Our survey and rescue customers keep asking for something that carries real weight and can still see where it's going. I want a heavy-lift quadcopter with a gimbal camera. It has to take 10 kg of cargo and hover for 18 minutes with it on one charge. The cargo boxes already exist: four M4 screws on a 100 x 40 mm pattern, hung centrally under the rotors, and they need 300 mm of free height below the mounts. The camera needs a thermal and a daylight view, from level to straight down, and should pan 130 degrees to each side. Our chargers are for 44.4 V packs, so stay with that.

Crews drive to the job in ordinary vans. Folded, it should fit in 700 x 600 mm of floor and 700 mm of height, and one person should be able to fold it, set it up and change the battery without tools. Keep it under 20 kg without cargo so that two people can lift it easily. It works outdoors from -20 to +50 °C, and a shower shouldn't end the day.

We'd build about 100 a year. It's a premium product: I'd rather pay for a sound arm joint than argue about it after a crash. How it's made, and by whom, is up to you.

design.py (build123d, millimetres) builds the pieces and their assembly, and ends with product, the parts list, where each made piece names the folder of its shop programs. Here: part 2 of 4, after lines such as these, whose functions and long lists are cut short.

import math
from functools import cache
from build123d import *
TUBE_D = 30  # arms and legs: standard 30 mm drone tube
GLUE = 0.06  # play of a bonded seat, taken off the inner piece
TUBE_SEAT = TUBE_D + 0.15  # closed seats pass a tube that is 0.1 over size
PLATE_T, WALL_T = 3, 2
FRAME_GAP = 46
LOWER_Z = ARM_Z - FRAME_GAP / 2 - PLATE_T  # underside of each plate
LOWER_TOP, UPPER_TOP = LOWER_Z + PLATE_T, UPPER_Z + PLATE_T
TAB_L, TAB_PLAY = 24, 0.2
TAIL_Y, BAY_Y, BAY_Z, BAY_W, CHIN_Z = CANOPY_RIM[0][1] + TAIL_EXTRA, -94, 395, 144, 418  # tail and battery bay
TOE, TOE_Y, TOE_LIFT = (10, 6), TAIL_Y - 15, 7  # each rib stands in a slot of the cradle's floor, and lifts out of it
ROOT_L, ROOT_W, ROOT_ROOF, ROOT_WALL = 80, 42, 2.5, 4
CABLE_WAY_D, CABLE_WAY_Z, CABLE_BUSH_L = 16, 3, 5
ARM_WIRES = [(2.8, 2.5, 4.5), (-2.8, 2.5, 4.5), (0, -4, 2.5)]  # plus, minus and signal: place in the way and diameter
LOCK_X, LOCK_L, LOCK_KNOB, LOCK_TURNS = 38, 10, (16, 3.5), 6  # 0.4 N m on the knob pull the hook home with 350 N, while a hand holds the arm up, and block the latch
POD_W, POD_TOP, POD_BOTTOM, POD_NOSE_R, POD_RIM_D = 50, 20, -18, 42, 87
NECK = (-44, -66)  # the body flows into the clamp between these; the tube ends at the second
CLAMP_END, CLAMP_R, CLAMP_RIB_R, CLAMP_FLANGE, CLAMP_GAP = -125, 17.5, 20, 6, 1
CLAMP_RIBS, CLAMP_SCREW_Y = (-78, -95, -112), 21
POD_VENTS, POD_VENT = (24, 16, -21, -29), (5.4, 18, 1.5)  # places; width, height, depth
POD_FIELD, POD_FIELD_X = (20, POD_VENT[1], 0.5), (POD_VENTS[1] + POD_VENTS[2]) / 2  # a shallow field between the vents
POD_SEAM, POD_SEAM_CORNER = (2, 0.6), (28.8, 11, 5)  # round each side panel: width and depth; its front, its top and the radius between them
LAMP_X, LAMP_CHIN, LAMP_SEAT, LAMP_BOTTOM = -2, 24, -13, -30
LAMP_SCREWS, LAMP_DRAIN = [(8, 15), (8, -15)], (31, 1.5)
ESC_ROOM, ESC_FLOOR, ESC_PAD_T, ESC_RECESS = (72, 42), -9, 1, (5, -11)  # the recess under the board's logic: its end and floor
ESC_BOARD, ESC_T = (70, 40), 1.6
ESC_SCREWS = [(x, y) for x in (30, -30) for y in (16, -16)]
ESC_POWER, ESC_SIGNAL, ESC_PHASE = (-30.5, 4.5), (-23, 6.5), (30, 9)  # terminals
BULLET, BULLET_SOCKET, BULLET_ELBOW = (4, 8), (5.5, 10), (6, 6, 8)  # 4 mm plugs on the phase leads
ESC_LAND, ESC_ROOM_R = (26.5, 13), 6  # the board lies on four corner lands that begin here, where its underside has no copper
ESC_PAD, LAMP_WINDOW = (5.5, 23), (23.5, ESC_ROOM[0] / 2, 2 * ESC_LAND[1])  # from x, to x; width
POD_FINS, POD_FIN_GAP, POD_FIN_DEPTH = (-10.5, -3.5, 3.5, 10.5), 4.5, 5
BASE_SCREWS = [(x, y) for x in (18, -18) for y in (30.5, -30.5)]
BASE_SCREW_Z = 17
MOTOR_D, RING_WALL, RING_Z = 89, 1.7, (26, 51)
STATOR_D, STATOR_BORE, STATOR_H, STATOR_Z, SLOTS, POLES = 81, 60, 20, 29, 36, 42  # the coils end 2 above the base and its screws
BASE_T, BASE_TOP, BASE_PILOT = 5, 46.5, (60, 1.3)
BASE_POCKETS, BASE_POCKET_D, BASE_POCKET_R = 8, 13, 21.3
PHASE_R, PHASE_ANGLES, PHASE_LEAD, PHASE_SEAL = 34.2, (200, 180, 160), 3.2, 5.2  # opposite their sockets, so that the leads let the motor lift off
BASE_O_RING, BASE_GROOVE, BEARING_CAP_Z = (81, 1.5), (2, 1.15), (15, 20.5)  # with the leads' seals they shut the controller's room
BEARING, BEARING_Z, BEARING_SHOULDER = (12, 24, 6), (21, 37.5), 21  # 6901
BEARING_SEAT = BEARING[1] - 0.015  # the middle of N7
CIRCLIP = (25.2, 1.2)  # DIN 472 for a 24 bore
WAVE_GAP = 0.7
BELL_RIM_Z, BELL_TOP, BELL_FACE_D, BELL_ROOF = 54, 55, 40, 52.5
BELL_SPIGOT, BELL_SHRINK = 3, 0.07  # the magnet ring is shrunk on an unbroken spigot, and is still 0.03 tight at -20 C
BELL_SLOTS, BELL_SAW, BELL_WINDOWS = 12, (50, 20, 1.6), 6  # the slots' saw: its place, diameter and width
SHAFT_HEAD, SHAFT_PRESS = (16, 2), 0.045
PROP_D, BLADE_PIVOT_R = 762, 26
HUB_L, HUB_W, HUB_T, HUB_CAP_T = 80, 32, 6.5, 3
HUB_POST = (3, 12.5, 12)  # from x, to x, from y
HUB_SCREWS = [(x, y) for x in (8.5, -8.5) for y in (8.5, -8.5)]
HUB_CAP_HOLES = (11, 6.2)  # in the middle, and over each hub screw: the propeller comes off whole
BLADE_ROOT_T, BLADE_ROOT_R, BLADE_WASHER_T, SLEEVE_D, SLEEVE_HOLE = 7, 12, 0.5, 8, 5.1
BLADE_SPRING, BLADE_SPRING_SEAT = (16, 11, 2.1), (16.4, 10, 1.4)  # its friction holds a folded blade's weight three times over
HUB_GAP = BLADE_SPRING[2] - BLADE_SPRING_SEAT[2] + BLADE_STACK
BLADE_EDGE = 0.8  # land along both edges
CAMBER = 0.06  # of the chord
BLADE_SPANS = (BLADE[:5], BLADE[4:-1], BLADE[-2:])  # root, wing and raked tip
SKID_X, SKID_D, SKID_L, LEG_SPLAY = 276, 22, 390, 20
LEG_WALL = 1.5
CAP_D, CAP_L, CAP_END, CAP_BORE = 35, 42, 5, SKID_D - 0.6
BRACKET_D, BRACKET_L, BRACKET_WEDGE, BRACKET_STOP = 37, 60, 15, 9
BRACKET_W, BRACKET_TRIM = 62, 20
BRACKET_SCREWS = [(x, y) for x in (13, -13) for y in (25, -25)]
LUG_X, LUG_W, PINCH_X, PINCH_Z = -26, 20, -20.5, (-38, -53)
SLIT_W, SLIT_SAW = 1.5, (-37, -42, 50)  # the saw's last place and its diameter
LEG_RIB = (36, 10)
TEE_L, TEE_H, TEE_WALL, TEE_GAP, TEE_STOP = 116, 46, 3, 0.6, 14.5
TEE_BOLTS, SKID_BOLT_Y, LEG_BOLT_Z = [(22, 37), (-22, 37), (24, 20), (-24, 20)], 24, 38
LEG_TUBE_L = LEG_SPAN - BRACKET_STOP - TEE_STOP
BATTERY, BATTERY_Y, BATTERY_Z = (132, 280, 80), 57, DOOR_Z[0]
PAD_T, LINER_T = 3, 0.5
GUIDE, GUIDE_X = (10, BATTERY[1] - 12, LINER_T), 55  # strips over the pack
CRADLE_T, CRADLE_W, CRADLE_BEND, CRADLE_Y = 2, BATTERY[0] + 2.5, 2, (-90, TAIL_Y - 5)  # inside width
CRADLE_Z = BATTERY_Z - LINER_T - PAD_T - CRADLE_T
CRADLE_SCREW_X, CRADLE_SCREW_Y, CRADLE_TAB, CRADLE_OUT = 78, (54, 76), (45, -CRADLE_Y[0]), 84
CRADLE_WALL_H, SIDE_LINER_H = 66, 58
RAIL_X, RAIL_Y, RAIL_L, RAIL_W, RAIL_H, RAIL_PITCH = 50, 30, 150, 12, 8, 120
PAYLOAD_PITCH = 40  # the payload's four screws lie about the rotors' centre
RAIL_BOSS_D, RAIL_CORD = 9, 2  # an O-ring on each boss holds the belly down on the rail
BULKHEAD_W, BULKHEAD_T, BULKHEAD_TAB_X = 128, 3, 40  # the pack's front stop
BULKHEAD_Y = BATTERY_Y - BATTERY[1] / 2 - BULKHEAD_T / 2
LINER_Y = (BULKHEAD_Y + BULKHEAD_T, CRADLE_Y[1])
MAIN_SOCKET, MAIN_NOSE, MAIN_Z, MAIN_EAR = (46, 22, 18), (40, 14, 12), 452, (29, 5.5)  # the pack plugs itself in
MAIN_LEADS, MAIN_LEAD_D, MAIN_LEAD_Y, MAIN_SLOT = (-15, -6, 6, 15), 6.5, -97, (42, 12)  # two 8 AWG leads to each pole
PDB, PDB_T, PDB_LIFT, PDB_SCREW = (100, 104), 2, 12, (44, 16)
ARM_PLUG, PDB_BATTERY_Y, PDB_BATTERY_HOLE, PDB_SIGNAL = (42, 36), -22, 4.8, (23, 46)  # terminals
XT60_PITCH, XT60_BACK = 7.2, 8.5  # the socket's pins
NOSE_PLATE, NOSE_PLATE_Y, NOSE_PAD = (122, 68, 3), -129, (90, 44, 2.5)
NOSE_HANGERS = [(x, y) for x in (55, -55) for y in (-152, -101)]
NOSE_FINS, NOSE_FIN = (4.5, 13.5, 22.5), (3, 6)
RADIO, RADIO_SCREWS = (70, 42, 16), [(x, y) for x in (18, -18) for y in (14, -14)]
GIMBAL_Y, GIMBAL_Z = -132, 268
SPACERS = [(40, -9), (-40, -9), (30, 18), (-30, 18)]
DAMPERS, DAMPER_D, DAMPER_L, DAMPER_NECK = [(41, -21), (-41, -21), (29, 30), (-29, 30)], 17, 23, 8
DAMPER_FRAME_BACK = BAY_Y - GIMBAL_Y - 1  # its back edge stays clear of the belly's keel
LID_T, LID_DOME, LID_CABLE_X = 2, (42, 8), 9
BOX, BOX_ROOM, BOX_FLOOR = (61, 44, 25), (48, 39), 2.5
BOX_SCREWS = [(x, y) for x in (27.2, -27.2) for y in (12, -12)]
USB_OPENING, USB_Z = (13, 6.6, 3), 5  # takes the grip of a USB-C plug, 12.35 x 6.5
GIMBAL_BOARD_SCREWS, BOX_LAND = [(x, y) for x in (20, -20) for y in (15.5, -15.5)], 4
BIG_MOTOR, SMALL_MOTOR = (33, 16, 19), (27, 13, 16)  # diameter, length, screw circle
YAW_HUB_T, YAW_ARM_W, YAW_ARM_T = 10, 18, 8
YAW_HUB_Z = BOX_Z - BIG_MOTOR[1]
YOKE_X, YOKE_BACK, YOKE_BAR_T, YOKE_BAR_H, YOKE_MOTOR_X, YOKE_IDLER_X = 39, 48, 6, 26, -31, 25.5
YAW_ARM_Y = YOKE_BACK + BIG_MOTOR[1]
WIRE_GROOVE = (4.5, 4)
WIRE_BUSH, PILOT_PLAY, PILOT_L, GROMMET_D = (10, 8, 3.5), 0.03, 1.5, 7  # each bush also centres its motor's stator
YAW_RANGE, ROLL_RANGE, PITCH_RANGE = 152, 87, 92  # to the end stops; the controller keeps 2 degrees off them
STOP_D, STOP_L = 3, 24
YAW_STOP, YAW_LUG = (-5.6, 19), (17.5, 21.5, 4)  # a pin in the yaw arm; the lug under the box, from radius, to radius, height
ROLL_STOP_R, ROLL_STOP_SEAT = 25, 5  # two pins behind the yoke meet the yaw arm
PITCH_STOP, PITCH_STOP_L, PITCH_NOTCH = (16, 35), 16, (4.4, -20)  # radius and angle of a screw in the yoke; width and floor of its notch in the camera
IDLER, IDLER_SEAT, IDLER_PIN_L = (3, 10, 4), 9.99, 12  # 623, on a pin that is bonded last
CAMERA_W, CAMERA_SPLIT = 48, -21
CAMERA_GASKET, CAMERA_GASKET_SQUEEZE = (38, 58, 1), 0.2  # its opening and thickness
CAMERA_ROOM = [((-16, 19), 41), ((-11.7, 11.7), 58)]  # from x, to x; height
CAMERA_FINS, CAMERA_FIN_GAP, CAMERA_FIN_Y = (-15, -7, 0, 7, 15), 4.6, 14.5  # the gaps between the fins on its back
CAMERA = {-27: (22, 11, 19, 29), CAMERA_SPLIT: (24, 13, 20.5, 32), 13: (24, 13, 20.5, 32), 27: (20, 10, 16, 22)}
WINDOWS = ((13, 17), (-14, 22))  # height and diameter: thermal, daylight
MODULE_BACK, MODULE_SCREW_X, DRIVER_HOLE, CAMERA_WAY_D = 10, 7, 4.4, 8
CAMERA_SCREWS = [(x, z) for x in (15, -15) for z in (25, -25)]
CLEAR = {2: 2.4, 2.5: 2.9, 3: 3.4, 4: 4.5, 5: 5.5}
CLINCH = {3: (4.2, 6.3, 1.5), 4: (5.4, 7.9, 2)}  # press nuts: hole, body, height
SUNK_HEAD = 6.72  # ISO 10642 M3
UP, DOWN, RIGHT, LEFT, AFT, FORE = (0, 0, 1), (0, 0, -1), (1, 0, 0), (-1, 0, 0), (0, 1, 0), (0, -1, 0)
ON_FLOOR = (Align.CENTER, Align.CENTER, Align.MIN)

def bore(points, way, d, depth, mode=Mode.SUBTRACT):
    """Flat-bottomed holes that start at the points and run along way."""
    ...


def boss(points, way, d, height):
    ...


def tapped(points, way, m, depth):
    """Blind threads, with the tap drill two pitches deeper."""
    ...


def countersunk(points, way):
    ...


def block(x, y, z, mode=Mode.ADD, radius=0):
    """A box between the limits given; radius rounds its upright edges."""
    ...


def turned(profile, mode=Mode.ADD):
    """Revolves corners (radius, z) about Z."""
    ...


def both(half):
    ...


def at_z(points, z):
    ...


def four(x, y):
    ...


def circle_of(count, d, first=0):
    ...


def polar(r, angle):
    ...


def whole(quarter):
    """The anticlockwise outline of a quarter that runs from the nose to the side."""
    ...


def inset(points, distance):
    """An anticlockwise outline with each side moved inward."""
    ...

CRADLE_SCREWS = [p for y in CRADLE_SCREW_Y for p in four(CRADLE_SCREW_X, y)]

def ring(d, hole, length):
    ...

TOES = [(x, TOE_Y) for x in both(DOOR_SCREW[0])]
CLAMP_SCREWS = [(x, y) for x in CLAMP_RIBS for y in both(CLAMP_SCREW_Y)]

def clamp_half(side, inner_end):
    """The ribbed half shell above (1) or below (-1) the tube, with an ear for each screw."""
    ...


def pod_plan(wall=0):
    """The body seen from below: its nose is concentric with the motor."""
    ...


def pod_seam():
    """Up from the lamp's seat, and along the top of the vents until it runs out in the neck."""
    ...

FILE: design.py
def make_pod_housing():
    height, (vent_w, vent_h, vent_depth) = POD_TOP - POD_BOTTOM, POD_VENT
    with BuildPart() as pod:
        with BuildSketch(Plane.YZ.offset(NECK[0])) as body:
            with Locations((0, POD_BOTTOM + height / 2)):
                Rectangle(POD_W, height)
            fillet(body.vertices().group_by(Axis.Y)[0], 5)
            fillet(body.vertices().group_by(Axis.Y)[-1], 1)
        extrude(amount=POD_NOSE_R - NECK[0])
        extrude(pod_plan(), height, both=True, mode=Mode.INTERSECT)
        corners = [quarter + turn for quarter in range(0, 361, 90) for turn in both(12)][1:-1] + [372]
        neck = Wire([Edge.make_circle(CLAMP_R, Plane.YZ.offset(NECK[1]), start, end) for start, end in zip(corners, corners[1:])])
        add(Solid.make_loft([body.sketch.face().outer_wire(), neck], ruled=True))
        turned([(0, 11), (20, 11), (POD_RIM_D / 2, POD_TOP - 2), (POD_RIM_D / 2, POD_TOP), (0, POD_TOP)])
        add(clamp_half(-1, NECK[1]))
        block((NECK[1], NECK[0] - 4), both(CLAMP_SCREW_Y), (-CLAMP_GAP / 2 - CLAMP_FLANGE, -CLAMP_GAP / 2))
        bore([(CLAMP_END, 0, 0)], RIGHT, TUBE_D, NECK[1] - CLAMP_END)
        bore(at_z(CLAMP_SCREWS, 0), DOWN, 3, CLAMP_FLANGE + 1)
        block((LAMP_X, POD_RIM_D), both(POD_W), (POD_BOTTOM, LAMP_SEAT), Mode.SUBTRACT)
        for side in (1, -1):
            with BuildSketch(Plane.XZ.offset(side * POD_W / 2)), Locations([(x, 0) for x in POD_VENTS]):
                SlotOverall(vent_h, vent_w, rotation=90)
            extrude(amount=-side * vent_depth, mode=Mode.SUBTRACT)
            with BuildSketch(Plane.XZ.offset(side * POD_W / 2)), Locations((POD_FIELD_X, 0)):
                RectangleRounded(*POD_FIELD[:2], vent_w / 2)
            extrude(amount=-side * POD_FIELD[2], mode=Mode.SUBTRACT)
            with BuildSketch(Plane.XZ.offset(side * POD_W / 2)):
                trace(pod_seam(), POD_SEAM[0])
            extrude(amount=-side * POD_SEAM[1], mode=Mode.SUBTRACT)
        with BuildSketch(Plane.YZ.offset(POD_NOSE_R)):
            SlotOverall(vent_h, vent_w, rotation=90)
        extrude(amount=-vent_depth, mode=Mode.SUBTRACT)
        # controller room, cable way, fins and the motor's seat
        block(both(ESC_ROOM[0] / 2), both(ESC_ROOM[1] / 2), (ESC_FLOOR + ESC_PAD_T, POD_TOP), Mode.SUBTRACT, ESC_ROOM_R)
        for length, width in ((ESC_ROOM[0] / 2, ESC_LAND[1]), (ESC_LAND[0], ESC_ROOM[1] / 2)):
            block(both(length), both(width), (ESC_FLOOR, 0), Mode.SUBTRACT, ESC_ROOM_R)
            block((-length, ESC_RECESS[0]), both(width), (ESC_RECESS[1], 0), Mode.SUBTRACT, ESC_ROOM_R)
        block(LAMP_WINDOW[:2], both(LAMP_WINDOW[2] / 2), (LAMP_SEAT, 0), Mode.SUBTRACT, ESC_ROOM_R)
        bore([(NECK[1], 0, 0)], RIGHT, CABLE_WAY_D, -NECK[1] - ESC_ROOM[0] / 2 + 1)
        with BuildSketch(Plane.XY.offset(POD_BOTTOM)), Locations([(LAMP_X - 17, y) for y in POD_FINS]):
            SlotOverall(44, POD_FIN_GAP)
        extrude(amount=POD_FIN_DEPTH, mode=Mode.SUBTRACT)
        bore([(0, 0, POD_TOP)], DOWN, BASE_PILOT[0], BASE_PILOT[1] + 0.2)
        bore(at_z(BASE_SCREWS, POD_TOP), DOWN, CLEAR[4], 5)
        bore(at_z(BASE_SCREWS, BASE_SCREW_Z), DOWN, 8, 5)
        bore(at_z(ESC_SCREWS, POD_BOTTOM), UP, 2.5, ESC_FLOOR + ESC_PAD_T - POD_BOTTOM)
        bore(at_z(LAMP_SCREWS, LAMP_SEAT), UP, 2.5, ESC_FLOOR - LAMP_SEAT)
    return pod.part


def make_clamp_cap():
    with BuildPart() as cap:
        add(clamp_half(1, NECK[1] - 0.5))
        bore([(CLAMP_END, 0, 0)], RIGHT, TUBE_D, NECK[1] - CLAMP_END)
        bore(at_z(CLAMP_SCREWS, 0), UP, CLEAR[3], CLAMP_RIB_R)
        bore(at_z(CLAMP_SCREWS, CLAMP_GAP / 2 + CLAMP_FLANGE), UP, 6.5, CLAMP_RIB_R)
        bore([(CLAMP_RIBS[1], 0, 0)], UP, 3, CLAMP_RIB_R)
        bore([(CLAMP_RIBS[1], 0, CLAMP_RIB_R - 1)], UP, 6.5, 2)
    return cap.part


def lamp_body(wall=0):
    with BuildPart() as chin:
        with BuildSketch(Plane.XZ) as side:
            Polygon(*inset([(LAMP_X + 0.3, POD_BOTTOM), (LAMP_CHIN, LAMP_BOTTOM), (POD_NOSE_R + 9, LAMP_BOTTOM), (POD_NOSE_R + 9, LAMP_SEAT + 2 * wall),
                            (LAMP_X + 0.3, LAMP_SEAT + 2 * wall)], wall), align=None)
        extrude(amount=POD_W, both=True)
        extrude(pod_plan(wall), LAMP_BOTTOM - 1, mode=Mode.INTERSECT)
        fillet(chin.edges().filter_by(Axis.Y).sort_by(Axis.Z)[0], 9 - wall)
        fillet([e for e in chin.edges() if e.center().Z < POD_BOTTOM - 2 and abs(e.tangent_at().Z) < 0.99 and not (e.geom_type == GeomType.LINE and abs(e.center().Y) < 1)],
               4.5 - wall)
    return chin.part


def make_lamp_cover():
    with BuildPart() as cover:
        add(lamp_body())
        add(lamp_body(2), mode=Mode.SUBTRACT)
        add([Solid.make_cylinder(4, 15, Plane(p, z_dir=DOWN)) & lamp_body() for p in at_z(LAMP_SCREWS, LAMP_SEAT)])
        bore([(LAMP_DRAIN[0], 0, LAMP_BOTTOM)], UP, LAMP_DRAIN[1], 3)
        bore(at_z(LAMP_SCREWS, LAMP_SEAT), DOWN, CLEAR[2.5], 6)
        bore(at_z(LAMP_SCREWS, LAMP_SEAT - 5), DOWN, 5.2, 15)
    return cover.part


def make_speed_controller():
    with BuildPart() as board:
        with BuildSketch():
            RectangleRounded(*ESC_BOARD, 5.5)
            with Locations(ESC_SCREWS):
                Circle(2.7 / 2, mode=Mode.SUBTRACT)
            with Locations([(ESC_PHASE[0], k * ESC_PHASE[1]) for k in (-1, 0, 1)]):
                Circle(3 / 2, mode=Mode.SUBTRACT)
            with Locations([(ESC_POWER[0], y) for y in both(ESC_POWER[1])]):
                Circle(3.75 / 2, mode=Mode.SUBTRACT)
        extrude(amount=ESC_T)
    return board.part


# ================================================================ motor and propeller, heights as on the pod
CIRCLIP_Z = BEARING_Z[1] + BEARING[2]
BELL_FOOT = CIRCLIP_Z + WAVE_GAP
MOTOR_BASE = [(BEARING_SHOULDER / 2, POD_TOP - BASE_PILOT[1]), (BASE_PILOT[0] / 2 - 0.5, POD_TOP - BASE_PILOT[1]), (BASE_PILOT[0] / 2 - 0.03, POD_TOP - BASE_PILOT[1] + 0.5),
              (BASE_PILOT[0] / 2 - 0.03, POD_TOP), (POD_RIM_D / 2, POD_TOP), (POD_RIM_D / 2, POD_TOP + BASE_T), (STATOR_BORE / 2 + 1, POD_TOP + BASE_T),
              (STATOR_BORE / 2 + 1, STATOR_Z),
              ((STATOR_BORE - GLUE) / 2, STATOR_Z), ((STATOR_BORE - GLUE) / 2, BASE_TOP - 0.5), (STATOR_BORE / 2 - 0.5, BASE_TOP),
              (BEARING[1] / 2 + 0.5, BASE_TOP), (BEARING_SEAT / 2, BASE_TOP - 0.5), (BEARING_SEAT / 2, BEARING_Z[0]), (BEARING_SHOULDER / 2, BEARING_Z[0])]
BELL_SPIGOT_R = (MOTOR_D + BELL_SHRINK) / 2 - RING_WALL
BELL = [(BEARING[0] / 2, BELL_FOOT), (7.8, BELL_FOOT), (7.8, RING_Z[1] - BELL_SPIGOT), (BELL_SPIGOT_R - 0.3, RING_Z[1] - BELL_SPIGOT),
        (BELL_SPIGOT_R, RING_Z[1] - BELL_SPIGOT + 0.3),
        (BELL_SPIGOT_R, RING_Z[1]), (MOTOR_D / 2, RING_Z[1]), (MOTOR_D / 2, BELL_RIM_Z - 0.5), (MOTOR_D / 2 - 0.5, BELL_RIM_Z), (BELL_FACE_D / 2 + 4, BELL_TOP - 0.4),
        (BELL_FACE_D / 2, BELL_TOP),
        (BEARING[0] / 2 + 0.5, BELL_TOP), (BEARING[0] / 2, BELL_TOP - 0.5)]
SHAFT = [(0, BEARING_Z[0]), (BEARING[0] / 2 - 0.5, BEARING_Z[0]), (BEARING[0] / 2, BEARING_Z[0] + 0.5), (BEARING[0] / 2, BELL_FOOT),
         ((BEARING[0] + SHAFT_PRESS) / 2, BELL_FOOT + 0.5),
         ((BEARING[0] + SHAFT_PRESS) / 2, BELL_TOP), (SHAFT_HEAD[0] / 2 - 0.02, BELL_TOP), (SHAFT_HEAD[0] / 2 - 0.02, BELL_TOP + SHAFT_HEAD[1] - 0.5),
         (SHAFT_HEAD[0] / 2 - 0.5, BELL_TOP + SHAFT_HEAD[1]), (0, BELL_TOP + SHAFT_HEAD[1])]
SHAFT_THREAD, THRUST_WASHER = 10, (15.5, 5.3, 2)
PHASE_HOLES = [polar(PHASE_R, angle) for angle in PHASE_ANGLES]


def make_motor_base():
    with BuildPart() as base:
        turned(MOTOR_BASE)
        bore([(0, 0, CIRCLIP_Z)], UP, CIRCLIP[0], CIRCLIP[1] + 0.1)
        bore(at_z(circle_of(BASE_POCKETS, 2 * BASE_POCKET_R), BASE_TOP - 2), DOWN, BASE_POCKET_D, BASE_TOP)
        bore(at_z(BASE_SCREWS, POD_TOP), UP, 4, BASE_T)
        bore(at_z(PHASE_HOLES, POD_TOP), UP, PHASE_SEAL, BASE_T)
        with BuildSketch(Plane.XY.offset(POD_TOP)):
            Circle((sum(BASE_O_RING) + BASE_GROOVE[0]) / 2)
            Circle((sum(BASE_O_RING) - BASE_GROOVE[0]) / 2, mode=Mode.SUBTRACT)
        extrude(amount=BASE_GROOVE[1], mode=Mode.SUBTRACT)
    return base.part


def make_bell():
    """Balanced to G 6.3 with its shaft and magnet ring on, by resin inside the rim."""
    with BuildPart() as bell:
        turned(BELL)
        with BuildSketch(Plane.XY.offset(BELL_ROOF)):  # room for the windings
            Circle(STATOR_D / 2 + 0.5)
            Circle(16, mode=Mode.SUBTRACT)
        extrude(amount=-10, mode=Mode.SUBTRACT)
        with BuildSketch(Plane.XY.offset(BELL_ROOF)), PolarLocations(BELL_SAW[0], BELL_SLOTS):  # cooling slots under the rim
            Circle(BELL_SAW[1] / 2)
        extrude(amount=-BELL_SAW[2], mode=Mode.SUBTRACT)
        with BuildSketch(Plane.XY.offset(BELL_ROOF)) as windows:
            Circle(38)
            Circle(23, mode=Mode.SUBTRACT)
            with PolarLocations(30, BELL_WINDOWS):
                Rectangle(30, 8, mode=Mode.SUBTRACT)
            fillet(windows.vertices(), 3.5)
        extrude(amount=10, mode=Mode.SUBTRACT)
        bore(at_z(HUB_SCREWS, BELL_TOP), DOWN, 3, 10)
    return bell.part


def make_motor_shaft():
    with BuildPart() as shaft:
        turned(SHAFT)
        tapped([(0, 0, BEARING_Z[0])], UP, 5, SHAFT_THREAD)
    return shaft.part


def make_bearing_spacer():
    return ring(BEARING[1] - 0.1, BEARING_SHOULDER, BEARING_Z[1] - BEARING_Z[0] - BEARING[2])


def make_thrust_washer():
    return ring(*THRUST_WASHER)


def make_hub():
    (inner, outer, near), seat = HUB_POST, ring(*BLADE_SPRING_SEAT)
    with BuildPart() as hub:
        with BuildSketch():
            SlotOverall(HUB_L, HUB_W)
        extrude(amount=HUB_T)
        for x in ((inner, outer), (-outer, -inner)):
            for y in ((near, HUB_W / 2), (-HUB_W / 2, -near)):
                block(x, y, (HUB_T, HUB_T + HUB_GAP))
        bore([(0, 0, 0)], UP, SHAFT_HEAD[0], HUB_T)
        bore(at_z(HUB_SCREWS, 0), UP, CLEAR[3], HUB_T)
        with Locations([(x, 0, HUB_T - BLADE_SPRING_SEAT[2]) for x in both(BLADE_PIVOT_R)]):
            add(seat, mode=Mode.SUBTRACT)
        bore([(x, 0, 0) for x in both(BLADE_PIVOT_R)], UP, 5, HUB_T)
    return hub.part


def make_hub_cap():
    with BuildPart() as cap:
        with BuildSketch():
            SlotOverall(HUB_L - 2, HUB_W - 2)
            Circle(HUB_CAP_HOLES[0] / 2, mode=Mode.SUBTRACT)
            with Locations(HUB_SCREWS):
                Circle(HUB_CAP_HOLES[1] / 2, mode=Mode.SUBTRACT)
            with GridLocations(2 * BLADE_PIVOT_R, 0, 2, 1):
                Circle(5.2 / 2, mode=Mode.SUBTRACT)
        extrude(amount=HUB_CAP_T)
    return cap.part


def make_pivot_sleeve():
    return ring(SLEEVE_D - 0.1, SLEEVE_HOLE, HUB_GAP)


# along the chord: its share, the rise of the mean line, and the thickness of aerofoil and shank
AEROFOIL = [(0, 0, 0, 0), (0.03, 0.14, 0.45, 0.4), (0.1, 0.44, 0.8, 0.75), (0.25, 0.86, 1, 0.97), (0.45, 0.99, 0.94, 1), (0.7, 0.75, 0.62, 0.97), (0.9, 0.31, 0.23, 0.7),
            (1, 0, 0, 0)]


def blade_line(row, side):
    """The back (1), mean line (0) or face (-1) of a section: a cambered aerofoil, which fills out to an even oval at the shank."""
    x, y, z, chord, angle, thickness = row
    cos, sin, blend = math.cos(math.radians(angle)), math.sin(math.radians(angle)), min(max((x - HUB_W / 2) / 36, 0), 1)
    points = []
    for share, rise, foil, oval in AEROFOIL:
        depth = BLADE_EDGE + (thickness - BLADE_EDGE) * (blend * foil + (1 - blend) * oval)
        points.append((x, y - share * chord * cos, z - share * chord * sin + blend * CAMBER * chord * rise + side * depth / 2))
    return Edge.make_spline(points, parameters=[share ** 0.7 for share, *_ in AEROFOIL])


def blade_section(row):
    back, face = blade_line(row, 1), blade_line(row, -1)
    return Wire([back, Edge.make_line(back @ 1, face @ 1), face, Edge.make_line(face @ 0, back @ 0)])


def make_propeller_blade_ccw():
    """Turns anticlockwise, seen from above. Blades are paired to 0.1 g, and each propeller is balanced whole on the hub's bore."""
    shank = BLADE_PIVOT_R - HUB_POST[1]  # this half width meets the hub's post at 90 degrees
    with BuildPart() as part:
        add([Solid.make_loft([blade_section(row) for row in span]) for span in BLADE_SPANS])
        with BuildSketch() as root:
            Circle(BLADE_ROOT_R)
            Polygon(*[(x, side * y) for side in (1, -1) for x, y in ((-1, BLADE_ROOT_R - 0.05), (HUB_W / 2, shank))[::-side]], align=None)
        extrude(root.sketch, BLADE_ROOT_T / 2, taper=1.5)
        extrude(root.sketch, BLADE_ROOT_T / 2, dir=DOWN, taper=1.5)
        with BuildSketch() as cored:  # under the washers
            Circle(BLADE_ROOT_R - 2.5)
            Rectangle(HUB_W / 2 - 3, 2 * BLADE_ROOT_R - 5, align=(Align.MIN, Align.CENTER))
            fillet(cored.vertices().group_by(Axis.X)[-1], 2)
            Circle(SLEEVE_D / 2 + 2.8, mode=Mode.SUBTRACT)
        for side in (1, -1):
            extrude(cored.sketch.moved(Pos(0, 0, side * 1.7)), BLADE_ROOT_T, dir=(0, 0, side), mode=Mode.SUBTRACT)
        bore([(0, 0, -BLADE_ROOT_T)], UP, SLEEVE_D, 2 * BLADE_ROOT_T)
    return part.part


def make_propeller_blade_cw():
    with BuildPart() as part:
        add(mirror(make_propeller_blade_ccw(), Plane.XZ, mode=Mode.PRIVATE))
    return part.part


# ================================================================ landing gear
def make_leg_bracket():
    """Along the leg's axis, from where that meets the lower plate; +x is outboard."""
    plate = Plane.XY.rotated((0, LEG_SPLAY, 0))
    with BuildPart() as bracket:
        block((LUG_X, 22), both(BRACKET_W / 2), (-BRACKET_WEDGE, 12), radius=4)
        with BuildSketch(Plane.XY.offset(-BRACKET_L)) as barrel:
            Circle(BRACKET_D / 2)
            Rectangle(-LUG_X, LUG_W, align=(Align.MAX, Align.CENTER))
            fillet([v for v in barrel.vertices() if LUG_X < v.X < -10], 5.5)
        extrude(amount=BRACKET_L - BRACKET_WEDGE)
        split(bisect_by=plate, keep=Keep.BOTTOM)
        split(bisect_by=Plane(plate.from_local_coords((-BRACKET_TRIM, 0, 0)), z_dir=plate.x_dir), keep=Keep.TOP)
        bore([(0, 0, -BRACKET_L)], UP, TUBE_SEAT, BRACKET_L - BRACKET_STOP)
        add(Solid.make_cone(TUBE_SEAT / 2 + 0.6, TUBE_SEAT / 2, 0.6, Plane((0, 0, -BRACKET_L))), mode=Mode.SUBTRACT)
        bore([(0, 0, -BRACKET_L)], UP, 24, BRACKET_L + 12)
        with BuildSketch(Plane.XZ), Locations((SLIT_SAW[0], SLIT_SAW[1] - 30)):
            SlotCenterToCenter(60, SLIT_SAW[2], rotation=90)
        extrude(amount=SLIT_W / 2, both=True, mode=Mode.SUBTRACT)
        pinch = [(PINCH_X, 0, z) for z in PINCH_Z]
        bore(pinch, AFT, 4, LUG_W)
        bore(pinch, FORE, CLEAR[4], LUG_W)
        bore([(x, -7, z) for x, _, z in pinch], FORE, 7.5, LUG_W)
        bore([plate.from_local_coords(p) for p in BRACKET_SCREWS], -plate.z_dir, 4, 24)
    return bracket.part


def make_leg_rib():  # ties a leg bracket to both plates
    with BuildPart() as rib:
        block(both(LEG_RIB[0] / 2), both(LEG_RIB[1] / 2), (0, FRAME_GAP))
        bore([(x, 0, 0) for x in both(BRACKET_SCREWS[0][0])], UP, CLEAR[4], FRAME_GAP)
        with BuildSketch(Plane.XZ), Locations((0, FRAME_GAP / 2)):
            SlotOverall(FRAME_GAP - 14, 14, rotation=90)
        extrude(amount=LEG_RIB[1], both=True, mode=Mode.SUBTRACT)
    return rib.part


def make_leg_tube():
    with BuildPart() as tube:
        add(ring(TUBE_D, TUBE_D - 2 * LEG_WALL, LEG_TUBE_L))
        bore([(-TUBE_D, 0, LEG_BOLT_Z - TEE_STOP)], RIGHT, 3.2, 2 * TUBE_D)
    return tube.part


def make_skid_tube():
    with BuildPart() as tube:
        Cylinder(SKID_D / 2, SKID_L)
        Cylinder(SKID_D / 2 - LEG_WALL, SKID_L, mode=Mode.SUBTRACT)
        bore([(-SKID_D, 0, z) for z in both(SKID_BOLT_Y)], RIGHT, 3.2, 2 * SKID_D)
    return tube.part


TEE_WEB, SKID_SEAT, LEG_SEAT = 4, SKID_D / 2 + TEE_WALL + 0.5, TUBE_D / 2 + TEE_WALL + 1.5
CROSS_SEATS = [(SKID_SEAT, y, 0) for y in both(SKID_BOLT_Y)] + [(LEG_SEAT, 0, LEG_BOLT_Z)]  # of the bolts through the tubes


def tee_room():
    """The seats of both tubes, with a shoulder for the leg."""
    with BuildPart() as room:
        turned([(0, 0), (SKID_D / 2 - 1.5, 0), (TUBE_D / 2 - 2.5, TEE_STOP - 1), (TUBE_D / 2, TEE_STOP), (TUBE_D / 2, 2 * TEE_H), (0, 2 * TEE_H)])
        boss([(0, -TEE_L, 0)], AFT, SKID_D, 2 * TEE_L)
    return room.part


def make_tee_half():
    """The half on the +x side; the leg runs up z and the skid along y."""
    leg, skid, parting = TUBE_D / 2 + TEE_WALL, SKID_D / 2 + TEE_WALL, Plane.YZ.offset(TEE_GAP / 2)
    with BuildPart() as tee:
        turned([(0, 0), (skid - 1, 0), (leg, TEE_STOP - 2), (leg, TEE_H + 1), (0, TEE_H + 1)])
        boss([(0, -TEE_L / 2 - 1, 0)], AFT, 2 * skid, TEE_L + 2)
        with BuildSketch(parting):
            Polygon((TEE_L / 2 - 3, skid - 2), (27, TEE_H - 3), (-27, TEE_H - 3), (3 - TEE_L / 2, skid - 2), align=None)
        extrude(amount=TEE_WEB, taper=2)
        add([Solid.make_cone(4, 4.6, 6.5, Plane(seat, z_dir=LEFT)) for seat in CROSS_SEATS])
        with BuildSketch(parting), Locations((0, TEE_H)):  # the draft on all ends
            Rectangle(TEE_L, 2 * TEE_H, align=(Align.CENTER, Align.MAX))
        extrude(amount=LEG_SEAT, taper=1.5, mode=Mode.INTERSECT)
        add(tee_room(), mode=Mode.SUBTRACT)
        bore([(0, y, z) for y, z in TEE_BOLTS] + [(0, y, z) for _, y, z in CROSS_SEATS], RIGHT, CLEAR[3], LEG_SEAT)
    return tee.part


def make_skid_cap():
    """From its closed end; the waist lets it give on landing."""
    with BuildPart() as cap:
        with BuildSketch(Plane.XZ) as section:
            r = CAP_D / 2
            Polygon((0, 0), (r, 0), (r, 12), (r - 2, 17), (r - 2, 25), (r, 30), (r, CAP_L - 5), (r - 3.5, CAP_L), (0, CAP_L), align=None)
            fillet([v for v in section.vertices() if v.X > r - 3], 2)
        revolve(axis=Axis.Z)
        bore([(0, 0, CAP_END)], UP, CAP_BORE, CAP_L)
    return cap.part


# ================================================================ battery bay and avionics
RAIL_SCREWS = [(x, RAIL_Y + y) for x, y in four(RAIL_X, RAIL_PITCH / 2)]
CRADLE_WINDOWS = [(BATTERY_Y + y, (CRADLE_Z + LOWER_Z) / 2 - 8) for y in (-102, -34, 34, 102)]
CRADLE_WINDOW, CRADLE_FLOOR_WINDOW = (54, 36), (22, 50)
# middle, width and length: for the bulkhead's tabs and the door's toes
CRADLE_SLOTS = [((x, BULKHEAD_Y), TAB_L, BULKHEAD_T + TAB_PLAY) for x in both(BULKHEAD_TAB_X)] + [(toe, TOE[0] + 1, TOE[1] + 2 * TAB_PLAY) for toe in TOES]
SOCKET_SCREWS = [(x, MAIN_Z) for x in both(MAIN_EAR[0])]
LINER_L, LINER_MIDDLE = LINER_Y[1] - LINER_Y[0], sum(LINER_Y) / 2


def make_battery_cradle():
    t, inner, (fore, aft) = CRADLE_T, CRADLE_W / 2, CRADLE_Y
    with BuildPart() as cradle:
        with BuildSketch(Plane.XZ.offset(-aft)) as hat:
            side = [(inner + t, CRADLE_Z), (inner + t, LOWER_Z - t), (CRADLE_OUT, LOWER_Z - t), (CRADLE_OUT, LOWER_Z), (inner, LOWER_Z), (inner, CRADLE_Z + t)]
            Polygon(*side, *[(-x, z) for x, z in side[::-1]], align=None)
            for corners, radius in (((side[0], side[4]), CRADLE_BEND + t), ((side[1], side[5]), CRADLE_BEND)):
                fillet([v for v in hat.vertices() if any(math.dist((abs(v.X), v.Y), c) < 0.01 for c in corners)], radius)
        extrude(amount=aft - fore)
        for y in (both(CRADLE_TAB[0]), (CRADLE_TAB[1], aft)):
            block(both(CRADLE_OUT), y, (CRADLE_Z + CRADLE_WALL_H, LOWER_Z), Mode.SUBTRACT)
        with BuildSketch(Plane.YZ), Locations(CRADLE_WINDOWS):
            RectangleRounded(*CRADLE_WINDOW, 8)
        extrude(amount=CRADLE_OUT, both=True, mode=Mode.SUBTRACT)
        with BuildSketch(Plane.XY.offset(CRADLE_Z)):
            with Locations([(0, y) for y, _ in CRADLE_WINDOWS]):
                RectangleRounded(*CRADLE_FLOOR_WINDOW, 8)
            for middle, width, length in CRADLE_SLOTS:
                with Locations(middle):
                    Rectangle(width, length)
        extrude(amount=t, mode=Mode.SUBTRACT)
        bore(at_z(RAIL_SCREWS, CRADLE_Z), UP, CLINCH[4][0], t)
        bore(at_z(CRADLE_SCREWS, LOWER_Z), DOWN, CLEAR[4], t)
    return cradle.part


def make_battery_bulkhead():  # drawn flat, at its heights in the product; its tabs stand in the cradle and the lower plate
    floor = CRADLE_Z + CRADLE_T
    with BuildPart() as bulkhead:
        with BuildSketch():
            with Locations((0, floor + 0.1)):
                RectangleRounded(BULKHEAD_W, LOWER_Z - floor - 0.1, 2, align=(Align.CENTER, Align.MIN))
            with Locations([(x, CRADLE_Z) for x in both(BULKHEAD_TAB_X)]):
                Rectangle(TAB_L - 0.4, LOWER_TOP - 0.5 - CRADLE_Z, align=(Align.CENTER, Align.MIN))
            with Locations((0, MAIN_Z)):
                RectangleRounded(MAIN_NOSE[0] + 3, MAIN_NOSE[1] + 3, 1, mode=Mode.SUBTRACT)
            with Locations((0, floor + 22)):
                RectangleRounded(BULKHEAD_W - 24, 22, 8, mode=Mode.SUBTRACT)
        extrude(amount=BULKHEAD_T)
        bore(at_z(SOCKET_SCREWS, 0), UP, CLEAR[3], BULKHEAD_T)
        countersunk(at_z(SOCKET_SCREWS, 0), UP)
    return bulkhead.part


def make_battery_guide():
    with BuildPart() as guide:
        with BuildSketch():
            SlotOverall(GUIDE[1], GUIDE[0], rotation=90)
        extrude(amount=GUIDE[2])
    return guide.part


def make_battery_pad():
    with BuildPart() as pad:
        with BuildSketch():
            RectangleRounded(24, LINER_L, 4)
            with Locations([(0, RAIL_Y - LINER_MIDDLE + y) for y in both(RAIL_PITCH / 2)]):
                Circle(6, mode=Mode.SUBTRACT)
            with Locations((0, TOE_Y - LINER_MIDDLE)):
                RectangleRounded(TOE[0] + 3, TOE[1] + 4, 1, mode=Mode.SUBTRACT)
        extrude(amount=PAD_T)
    return pad.part


def make_battery_liner():  # the pack slides on it from the sill, clear of the rails' nuts
    with BuildPart() as liner:
        with BuildSketch():
            RectangleRounded(BATTERY[0] - 4, LINER_L, 6)
            with Locations([(0, y - LINER_MIDDLE) for y, _ in CRADLE_WINDOWS]):
                RectangleRounded(*CRADLE_FLOOR_WINDOW, 8, mode=Mode.SUBTRACT)
            with Locations([(x, y - LINER_MIDDLE) for x, y in TOES]):
                RectangleRounded(TOE[0] + 3, TOE[1] + 4, 1, mode=Mode.SUBTRACT)
        extrude(amount=LINER_T)
    return liner.part


def make_side_liner():  # keeps the pack off the cradle's wall
    with BuildPart() as liner:
        with BuildSketch():
            RectangleRounded(LINER_L, SIDE_LINER_H, 6)
        extrude(amount=LINER_T)
    return liner.part


RAIL_HOLES = sorted(end * (RAIL_Y + y) for y in both(PAYLOAD_PITCH / 2) for end in (1, -1))  # alike from both ends, so that a rail fits either way round

def make_payload_rail():  # its two bosses bear on the cradle, through the belly
    with BuildPart() as rail:
        block(both(RAIL_W / 2), both(RAIL_L / 2), (-RAIL_H, 0), radius=3)
        screws = [(0, y, 0) for y in both(RAIL_PITCH / 2)]
        boss(screws, UP, RAIL_BOSS_D, CRADLE_Z - BAY_Z)
        bore(at_z([p[:2] for p in screws], -RAIL_H), UP, CLEAR[4], 2 * RAIL_H)
        bore(at_z([p[:2] for p in screws], -RAIL_H), UP, 8, 3.5)
        bore([(0, y, 0) for y in RAIL_HOLES], DOWN, 4, RAIL_H)
    return rail.part


def make_distribution_board():
    with BuildPart() as board:
        with BuildSketch():
            RectangleRounded(*PDB, 4)
            with Locations(four(*PDB_SCREW)):
                Circle(3.2 / 2, mode=Mode.SUBTRACT)
            with Locations([(x, PDB_BATTERY_Y) for x in MAIN_LEADS]):
                Circle(PDB_BATTERY_HOLE / 2, mode=Mode.SUBTRACT)
            with Locations([p for y in both(XT60_PITCH / 2) for p in four(ARM_PLUG[0] - XT60_BACK, ARM_PLUG[1] + y)]):
                Circle(2.7 / 2, mode=Mode.SUBTRACT)
        extrude(amount=PDB_T)
    return board.part


NOSE_SPACERS = [(x, y + GIMBAL_Y - NOSE_PLATE_Y) for x, y in SPACERS]
NOSE_CABLE = (39, 14)


def make_nose_plate():
    """Carries the gimbal and cools the radio; its top face is z = 0."""
    width, length, t = NOSE_PLATE
    with BuildPart() as plate:
        block(both(width / 2), both(length / 2), (-t, 0), radius=6)
        block(both(NOSE_PAD[0] / 2), both(NOSE_PAD[1] / 2), (0, NOSE_PAD[2]), radius=4)
        with BuildSketch(Plane.XY.offset(-t)):
            with Locations([(x, 0) for fin in NOSE_FINS for x in both(fin)]):
                SlotOverall(length - 2, NOSE_FIN[0], rotation=90)
            with Locations([(x, -length / 4) for x in both(NOSE_FINS[-1] + 9)]):
                SlotOverall(length / 2 - 2, NOSE_FIN[0], rotation=90)
        extrude(amount=-NOSE_FIN[1])
        bore([(x, y - NOSE_PLATE_Y, 0) for x, y in NOSE_HANGERS], DOWN, CLEAR[3], t)
        bore(at_z(NOSE_SPACERS, -t), UP, 3, 10)
        bore(at_z(RADIO_SCREWS, -t), UP, CLEAR[2.5], 10)
        bore(at_z([NOSE_CABLE], -t), UP, GROMMET_D, 10)
    return plate.part


# ================================================================ gimbal
def motor_holes(motor, first):
    return circle_of(3, motor[2], first)


YAW_SCREWS, ROLL_SCREWS, PITCH_SCREWS = motor_holes(BIG_MOTOR, 270), motor_holes(BIG_MOTOR, 0), motor_holes(SMALL_MOTOR, 180)
YAW_LUG_AT = math.degrees(math.atan2(-YAW_STOP[1], -YAW_STOP[0]))
YAW_LUG_HALF = 180 - YAW_RANGE - math.degrees(math.asin(STOP_D / 2 / math.hypot(*YAW_STOP)))
ROLL_STOP = polar(ROLL_STOP_R, math.degrees(math.acos((YAW_ARM_W + STOP_D) / 2 / ROLL_STOP_R)) - ROLL_RANGE)
ROLL_STOPS = [(x, YOKE_BACK, ROLL_STOP[1]) for x in both(ROLL_STOP[0])]
PITCH_NOTCH_HALF = PITCH_RANGE - math.degrees((PITCH_NOTCH[0] - STOP_D) / 2 / PITCH_STOP[0])


def make_damper_frame():
    with BuildPart() as frame:
        with BuildSketch() as plan:
            corners = [DAMPERS[k] for k in (0, 2, 3, 1)]
            Polygon(*corners, align=None)
            offset(amount=DAMPER_D / 2)
            with Locations((0, DAMPER_FRAME_BACK)):
                Rectangle(BAY_W, DAMPER_D, align=(Align.CENTER, Align.MIN), mode=Mode.SUBTRACT)
            with Locations((0, 4.5)):
                RectangleRounded(44, 55, 8, mode=Mode.SUBTRACT)
            with Locations(DAMPERS):
                Circle(DAMPER_NECK / 2, mode=Mode.SUBTRACT)
            with Locations(SPACERS):
                Circle(CLEAR[3] / 2, mode=Mode.SUBTRACT)
        extrude(amount=WALL_T)
    return frame.part


def make_gimbal_lid():
    with BuildPart() as lid:
        with BuildSketch() as plan:
            RectangleRounded(BOX[0], BOX[1], 4)
            for x, y in DAMPERS:
                root = (math.copysign(BOX[0] / 2 - 8, x), math.copysign(BOX[1] / 2 - 8, y))
                SlotCenterPoint((Vector(root) + Vector(x, y)) / 2, (x, y), DAMPER_D - 1)
            fillet([v for v in plan.vertices() if min(abs(abs(v.X) - BOX[0] / 2), abs(abs(v.Y) - BOX[1] / 2)) < 0.001], 5.5)
        extrude(amount=LID_T)
        turned([(0, LID_T), (LID_DOME[0] / 2, LID_T), (LID_DOME[0] / 2, LID_T + LID_DOME[1] - 1), (LID_DOME[0] / 2 - 1, LID_T + LID_DOME[1]), (0, LID_T + LID_DOME[1])])
        bore([(0, 0, 0)], UP, LID_DOME[0] - 5, LID_DOME[1])
        bore([(LID_CABLE_X, 0, 0)], UP, GROMMET_D, 20)
        bore(at_z(DAMPERS, 0), UP, DAMPER_NECK, LID_T)
        bore(at_z(BOX_SCREWS, 0), UP, CLEAR[2.5], LID_T)
    return lid.part


def make_gimbal_box():
    width, length, height = BOX
    with BuildPart() as box:
        block(both(width / 2), both(length / 2), (0, height), radius=4)
        with BuildSketch(Plane.XZ.rotated((0, 0, YAW_LUG_AT - YAW_LUG_HALF))), Locations((YAW_LUG[0], 0)):  # the yaw axis's stop
            Rectangle(YAW_LUG[1] - YAW_LUG[0], YAW_LUG[2], align=(Align.MIN, Align.MAX))
        revolve(axis=Axis.Z, revolution_arc=2 * YAW_LUG_HALF)
        block(both(BOX_ROOM[0] / 2), both(BOX_ROOM[1] / 2), (BOX_FLOOR + BOX_LAND, height), Mode.SUBTRACT, 3.5)
        block(both(16), both(BOX_ROOM[1] / 2), (BOX_FLOOR, height), Mode.SUBTRACT, 3.5)
        with BuildSketch(Plane.XZ.offset(length / 2)), Locations((0, USB_Z)):
            SlotOverall(*USB_OPENING[:2])
        extrude(amount=-USB_OPENING[2], mode=Mode.SUBTRACT)
        bore([(0, 0, 0)], UP, WIRE_BUSH[0], BOX_FLOOR)
        bore(at_z(YAW_SCREWS, 0), UP, CLEAR[2], BOX_FLOOR)
        bore(at_z(GIMBAL_BOARD_SCREWS, 0), UP, 2, BOX_FLOOR + BOX_LAND)
        tapped(at_z(BOX_SCREWS, height), DOWN, 2.5, 7)
    return box.part


def make_yaw_arm():
    d, back, under = BIG_MOTOR[0], YAW_ARM_Y + YAW_ARM_T, YAW_HUB_Z - YAW_HUB_T
    groove_w, groove_depth = WIRE_GROOVE
    roll = [(x, back, z) for x, z in YAW_SCREWS]
    with BuildPart() as arm:
        with BuildSketch(Plane.YZ) as side:
            Polygon((0, under), (YAW_ARM_Y, under), (YAW_ARM_Y, 0), (back, 0), (back, YAW_HUB_Z), (0, YAW_HUB_Z), align=None)
            fillet([v for v in side.vertices() if v.X > 0 and v.Y > 0], 8)
        extrude(amount=YAW_ARM_W / 2, both=True)
        for plane, thick in ((Plane((0, 0, under)), YAW_HUB_T), (Plane((0, YAW_ARM_Y, 0), x_dir=LEFT, z_dir=AFT), YAW_ARM_T)):
            with BuildSketch(plane) as disc:  # each motor's seat, blended into the bar
                Circle(d / 2)
                Rectangle(YAW_ARM_W, d, align=(Align.CENTER, Align.MIN))
                fillet([v for v in disc.vertices() if 5 < v.Y < d - 1], 5.5)
            extrude(amount=thick)
        # way for the leads and the motors' screws
        block(both(groove_w / 2), (0, back), (YAW_HUB_Z - groove_depth, YAW_HUB_Z), Mode.SUBTRACT)
        block(both(groove_w / 2), (back - groove_depth, back), (0, YAW_HUB_Z), Mode.SUBTRACT)
        bore([(0, 0, YAW_HUB_Z)], DOWN, 11, 6)
        bore([(0, back, 0)], FORE, WIRE_BUSH[0], YAW_ARM_T)
        bore(at_z(YAW_SCREWS, under), UP, CLEAR[2], YAW_HUB_T)
        bore(at_z(YAW_SCREWS, under), UP, 4.2, YAW_HUB_T - 7)
        bore(roll, FORE, CLEAR[2], YAW_ARM_T)
        bore(roll, FORE, 4.2, YAW_ARM_T - 5)
        bore([(*YAW_STOP, under)], UP, STOP_D - 0.02, YAW_HUB_T)
    return arm.part


def make_yoke():
    r, inner, cheek, (groove_w, groove_depth) = SMALL_MOTOR[0] / 2, YOKE_BACK - YOKE_BAR_T, YOKE_X + YOKE_MOTOR_X, WIRE_GROOVE
    pitch = [(-YOKE_X, y, z) for y, z in PITCH_SCREWS]
    roll = [(x, inner, z) for x, z in ROLL_SCREWS]
    with BuildPart() as yoke:
        with BuildSketch() as plan:
            Polygon((YOKE_X, -r), (YOKE_X, 14), (29, YOKE_BACK), (-29, YOKE_BACK), (-YOKE_X, 14), (-YOKE_X, -r), (YOKE_MOTOR_X, -r), (YOKE_MOTOR_X, 15), (-YOKE_IDLER_X, 25),
                    (-24, inner), (24, inner), (YOKE_IDLER_X, 25), (YOKE_IDLER_X, -r), align=None)
            fillet([v for v in plan.vertices() if v.Y > 0], 5.5)
        extrude(amount=r, both=True)
        with BuildSketch(Plane.YZ):
            Circle(r)
            Polygon((0, -r), (YOKE_BACK, -YOKE_BAR_H / 2), (YOKE_BACK, YOKE_BAR_H / 2), (0, r), align=None)
        extrude(amount=YOKE_X, both=True, mode=Mode.INTERSECT)
        # way for the leads, bearing seat and the motors' screws
        block((-YOKE_X, 0), (YOKE_BACK - 3, YOKE_BACK), both(groove_w / 2), Mode.SUBTRACT)
        block((-YOKE_X, groove_depth - YOKE_X), (0, YOKE_BACK), both(groove_w / 2), Mode.SUBTRACT)
        bore([(0, YOKE_BACK, 0)], FORE, 11, YOKE_BAR_T - 1.5)
        bore([(-YOKE_X, 0, 0)], RIGHT, WIRE_BUSH[0], cheek)
        bore([(YOKE_X, 0, 0)], LEFT, 8, YOKE_X)
        bore([(YOKE_X, 0, 0)], LEFT, IDLER_SEAT, YOKE_X - YOKE_IDLER_X - 1.5)
        bore(pitch, RIGHT, CLEAR[2], cheek)
        bore(pitch, RIGHT, 4.2, cheek - 5)
        bore(roll, AFT, CLEAR[2], YOKE_BAR_T)
        bore(roll, AFT, 4.2, YOKE_BAR_T - 3)
        bore(ROLL_STOPS, FORE, STOP_D - 0.02, ROLL_STOP_SEAT + 1)
        bore([(-YOKE_X, *polar(*PITCH_STOP))], RIGHT, STOP_D, cheek + 1)
    return yoke.part


def camera_section(y):
    wide, waist, narrow, high = CAMERA[y]
    with BuildSketch() as section:
        Polygon(*whole([(narrow, high), (wide, waist)]), align=None)
        fillet([v for v in section.vertices() if abs(v.Y) > waist + 3], 7)
    return section.sketch


def camera_body():
    """Front and housing as one."""
    return Solid.make_loft([(Plane.XZ.offset(-y) * camera_section(y)).face().outer_wire() for y in CAMERA], ruled=True)


PITCH_FACE = YOKE_MOTOR_X + SMALL_MOTOR[1]
MODULE_SCREWS = [(x, z) for z, _ in WINDOWS for x in both(MODULE_SCREW_X)]
IDLER_X = YOKE_IDLER_X + 1.5
CAMERA_SEAL_Y = CAMERA_SPLIT - CAMERA_GASKET[2] + CAMERA_GASKET_SQUEEZE


def make_camera_housing():
    """Both cameras lie flat on its back wall, on thermal paste: with the fins their 3 W warm it by 12 K."""
    half, back, pitch = CAMERA_W / 2, max(CAMERA), [(PITCH_FACE, y, z) for y, z in PITCH_SCREWS]
    with BuildPart() as housing:
        add(camera_body())
        split(bisect_by=Plane.XZ.offset(-CAMERA_SPLIT), keep=Keep.BOTTOM)
        # room, fins, motor well and the stop's notch
        with BuildSketch(Plane.XZ.offset(-CAMERA_SPLIT)):
            for (left, right), height in CAMERA_ROOM:
                with Locations(((left + right) / 2, 0)):
                    RectangleRounded(right - left, height, 5.2)
        extrude(amount=CAMERA_SPLIT - MODULE_BACK, mode=Mode.SUBTRACT)
        for x in CAMERA_FINS:
            block((x - CAMERA_FIN_GAP / 2, x + CAMERA_FIN_GAP / 2), (CAMERA_FIN_Y, back), both(2 * half), Mode.SUBTRACT)
        bore([(x, MODULE_BACK, z) for x, z in MODULE_SCREWS] + [(x, CAMERA_SPLIT, z) for x, z in CAMERA_SCREWS], AFT, CLEAR[2], 6)
        bore([(x, CAMERA_SPLIT + 3, z) for x, z in CAMERA_SCREWS], AFT, CAMERA_FIN_GAP, 2 * back)
        bore([(PITCH_FACE, 0, 0)], LEFT, SMALL_MOTOR[0] + 0.05, half)  # centres the rotor
        bore([(PITCH_FACE - PILOT_L, 0, 0)], LEFT, SMALL_MOTOR[0] + 1, half)
        with BuildSketch(Plane.YZ.offset(PITCH_NOTCH[1])):
            SlotArc(Edge.make_circle(PITCH_STOP[0], start_angle=PITCH_STOP[1] - PITCH_NOTCH_HALF, end_angle=PITCH_STOP[1] + PITCH_NOTCH_HALF), PITCH_NOTCH[0])
        extrude(amount=-half, mode=Mode.SUBTRACT)
        bore([(PITCH_FACE, 0, 0)], RIGHT, CAMERA_WAY_D, half)
        bore(pitch, RIGHT, CLEAR[2], half)
        bore([(half, y, z) for _, y, z in pitch], LEFT, DRIVER_HOLE, half)  # the driver's way to the motor's screws
        bore([(half, 0, 0)], LEFT, IDLER[0] + 0.02, half)
    return housing.part


def make_camera_gasket():
    with BuildPart() as gasket:
        with BuildSketch():
            add(camera_section(CAMERA_SPLIT))
            RectangleRounded(*CAMERA_GASKET[:2], 4, mode=Mode.SUBTRACT)
        extrude(amount=CAMERA_GASKET[2])
    return gasket.part


def make_camera_front():
    face, screws = min(CAMERA), [(x, CAMERA_SPLIT, z) for x, z in CAMERA_SCREWS]
    with BuildPart() as front:
        add(camera_body())
        split(bisect_by=Plane.XZ.offset(-CAMERA_SEAL_Y), keep=Keep.TOP)
        boss(screws, FORE, 6.5, 1)  # they set the gasket's squeeze
        with BuildSketch(Plane.XZ.offset(-CAMERA_SPLIT)):
            RectangleRounded(36, 40, 4)
            RectangleRounded(22, 53, 4)
        extrude(amount=CAMERA_SPLIT - face - 2.5, mode=Mode.SUBTRACT)
        for z, d in WINDOWS:
            bore([(0, face, z)], AFT, d + 0.3, 1.2)
            bore([(0, face, z)], AFT, d - 3, 3)
        bore(screws, FORE, 3, 4)  # M2 inserts
    return front.part


# ================================================================ bought parts, to their catalogue sizes
def screw(m, length, head):
    """head: its outline (radius, height) from the bearing face up."""
    with BuildPart() as part:
        top = head[-1][1]
        turned([(0, -length), (m * 0.38, -length), (m / 2, m * 0.12 - length), (m / 2, 0), *head, (0, top)])
        with BuildSketch(Plane.XY.offset(top)):
            RegularPolygon(min(0.45 * m, 0.9 * head[-1][0]), 6)
        extrude(amount=-0.55 * top, mode=Mode.SUBTRACT)
    return part.part


@cache
def cap_screw(m, length):
    r = {2: 1.9, 2.5: 2.25, 3: 2.75, 4: 3.5, 5: 4.25}[m]
    return screw(m, length, [(r, 0), (r, 0.9 * m), (0.9 * r, m)])


@cache
def button_screw(m, length):
    r, h = 0.95 * m, 0.55 * m
    return screw(m, length, [(r, 0), (r, 0.15 * h), (0.9 * r, 0.4 * h), (0.41 * r, h)])


@cache
def sunk_screw(length):
    with BuildPart() as part:
        turned([(0, -length), (1.2, -length), (1.5, 0.3 - length), (1.5, 1.5 - SUNK_HEAD / 2), (SUNK_HEAD / 2, 0), (0, 0)])
        with BuildSketch():
            RegularPolygon(1, 6, major_radius=False)
        extrude(amount=-1.1, mode=Mode.SUBTRACT)
    return part.part


def thumb_screw():
    return screw(3, 12, [(3, 0), (3, 5), (6, 5), (6, 7.5)])


def lock_screw():
    r, height = LOCK_KNOB[0] / 2, LOCK_KNOB[1]
    with BuildPart() as part:
        turned([(0, -LOCK_L), (1.5, -LOCK_L), (2, 0.5 - LOCK_L), (2, 0), (r - 0.4, 0), (r, 0.4), (r, height - 0.4), (r - 0.4, height), (0, height)])
    return part.part


def set_screw(m, length):
    with BuildPart() as part:
        turned([(0, -length), (m * 0.38, -length), (m / 2, m * 0.12 - length), (m / 2, 0), (0, 0)])
        with BuildSketch():
            RegularPolygon(m / 4, 6, major_radius=False)
        extrude(amount=-2, mode=Mode.SUBTRACT)
    return part.part


def lock_nut(m):
    flats, body, height = {3: (5.5, 2.4, 4), 4: (7, 3.2, 5), 8: (13, 6.8, 9.2)}[m]
    with BuildPart() as nut:
        with BuildSketch():
            RegularPolygon(flats / 2, 6, major_radius=False)
        extrude(amount=body)
        turned([(0, body), (flats * 0.47, body), (flats * 0.4, height), (0, height)])
        bore([(0, 0, 0)], UP, m, height)
    return nut.part


def flanged(d, length, flange_d, flange_t, hole):
    """A shank below z = 0 and a flange above it: bushes and press nuts."""
    with BuildPart() as part:
        turned([(hole / 2, -length), (d / 2, -length), (d / 2, 0), (flange_d / 2, 0), (flange_d / 2, flange_t), (hole / 2, flange_t)])
    return part.part


def press_nut(m):
    hole, body, height = CLINCH[m]
    return flanged(hole, 0.9, body, height, m)


def hexagon(flats, thread, height):
    """Tapped through: panel nuts and standoffs."""
    with BuildPart() as nut:
        with BuildSketch():
            RegularPolygon(flats / 2, 6, major_radius=False)
            Circle(thread / 2, mode=Mode.SUBTRACT)
        extrude(amount=height)
    return nut.part


def o_ring(hole, cord):
    with BuildPart() as part:
        Torus((hole + cord) / 2, cord / 2)
    return part.part


def cable_clamp():
    """A split rubber plug that grips each of an arm's leads."""
    with BuildPart() as part:
        turned([(0, -ROOT_WALL), (CABLE_WAY_D / 2 + 0.1, -ROOT_WALL), (CABLE_WAY_D / 2 + 0.1, 0), (CABLE_WAY_D / 2 + 2, 0), (CABLE_WAY_D / 2 + 2, 2), (0, 2)])
        for x, y, d in ARM_WIRES:
            bore([(x, y, 2)], DOWN, d, ROOT_WALL + 2)
    return part.part


def slot_plug(size, length, flange, hole=None):
    """A rubber cap for a slot; with a hole, a grommet. The shank lies below z = 0."""
    with BuildPart() as part:
        for over, amount in ((0.1, -length), (2 * flange, 1)):
            with BuildSketch():
                SlotOverall(size[0] + over, size[1] + over)
                if hole:
                    SlotOverall(*hole, mode=Mode.SUBTRACT)
            extrude(amount=amount)
    return part.part


def hole_plug():
    r = DRIVER_HOLE / 2 + 0.05
    with BuildPart() as part:
        turned([(0, -3), (r - 0.3, -3), (r, -2.7), (r, 0), (r + 0.6, 0), (r + 0.6, 0.6), (0, 0.6)])
    return part.part


def bearing_cap():
    r, (low, high) = BEARING_SHOULDER / 2 + 0.03, BEARING_CAP_Z
    with BuildPart() as part:
        turned([(0, low), (r, low), (r, high), (r - 1, high), (r - 1, low + 0.7), (0, low + 0.7)])
    return part.part


def bullet_socket():
    """Its tail is soldered through the board, below z = 0."""
    with BuildPart() as part:
        turned([(0, -2.6), (1.45, -2.6), (1.45, 0), (BULLET_SOCKET[0] / 2, 0), (BULLET_SOCKET[0] / 2, BULLET_SOCKET[1]), (0, BULLET_SOCKET[1])])
        bore([(0, 0, BULLET_SOCKET[1])], DOWN, BULLET[0], BULLET[1] + 0.5)
    return part.part


def bullet_plug():
    with BuildPart() as part:
        Box(*BULLET_ELBOW, align=ON_FLOOR)
        boss([(0, 0, 0)], DOWN, BULLET[0] + 0.04, BULLET[1])
    return part.part


def insert(length, m=3):
    with BuildPart() as part:
        turned([(m / 2, -length), (m / 2 + 0.5, -length), (m / 2 + 0.5, 0), (m / 2, 0)])
    return part.part


def open_ring(d, hole, thickness, gap):
    with BuildPart() as clip:
        add(ring(d, hole, thickness))
        block(both(gap / 2), (0, d), (0, thickness), Mode.SUBTRACT)
    return clip.part


def dowel(d, length):
    with BuildPart() as pin:
        turned([(0, 0), (0.4 * d, 0), (d / 2, 0.3), (d / 2, length - 0.3), (0.4 * d, length), (0, length)])
    return pin.part


def bearing_rings(size, race, seal):
    hole, outside, width = size
    with BuildPart() as outer:
        add(ring(outside, race + 0.1, width))
        bore([(0, 0, 0), (0, 0, width - 0.3)], UP, seal, 0.3)
    return ring(race, hole, width), outer.part


def stator():
    with BuildPart() as part:
        with BuildSketch():
            Circle(STATOR_BORE / 2 + 3)
            with PolarLocations(STATOR_D / 2 - 0.1, SLOTS):
                Rectangle(1.1, 5.8, align=(Align.MAX, Align.CENTER))
            Circle(STATOR_BORE / 2, mode=Mode.SUBTRACT)
        extrude(amount=STATOR_H)
        with BuildSketch(Plane.XY.offset(-2)), PolarLocations(STATOR_D / 2 - 1.1, SLOTS):  # a coil on each tooth
            Rectangle(6.6, 5, align=(Align.MAX, Align.CENTER))
        extrude(amount=STATOR_H + 4)
    return part.part


def magnet_ring():
    with BuildPart() as part:
        add(ring(MOTOR_D, MOTOR_D - 2 * RING_WALL, RING_Z[1] - RING_Z[0]))
        with BuildSketch(Plane.XY.offset(RING_Z[1] - RING_Z[0] - BELL_SPIGOT - STATOR_H - 0.1)), PolarLocations(STATOR_D / 2 + 0.4, POLES):
            Rectangle(2.2, 5, align=(Align.MIN, Align.CENTER))
        extrude(amount=STATOR_H)
    return part.part


def gimbal_motor(size, holes, rotor_holes=None):
    """Stator on z = 0 and rotor above it, with a hollow shaft."""
    d, length, _ = size
    with BuildPart() as fixed:
        turned([(4, 0), (d / 2 - 1, 0), (d / 2 - 1, 4), (d / 2 - 2.5, 4), (d / 2 - 2.5, length - 4), (4, length - 4)])
        bore(at_z(holes, 0), UP, 2, 3.8)
        bore([(0, 0, 0)], UP, WIRE_BUSH[0], PILOT_L + 0.2)
    with BuildPart() as moving:
        turned([(3, 0.5), (3.95, 0.5), (3.95, length - 3.95), (d / 2 - 2, length - 3.95), (d / 2 - 2, 4.5), (d / 2, 4.5), (d / 2, length), (3, length)])
        bore(at_z(rotor_holes or holes, length), DOWN, 2, 3.6)
    return fixed.part, moving.part


def damper():
    neck, r = DAMPER_NECK / 2, DAMPER_D / 2
    with BuildPart() as part:
        half = [(2, -4), (5, -4), (6, -2), (neck, -2), (neck, 0), (6.5, 0), (r, 3), (r, 7.5), (6, DAMPER_L / 2)]
        turned(half + [(x, DAMPER_L - z) for x, z in half[-2::-1]])
    return part.part


def pane(d):
    with BuildPart() as glass:
        Cylinder(d / 2, 1, align=ON_FLOOR)
    return glass.part
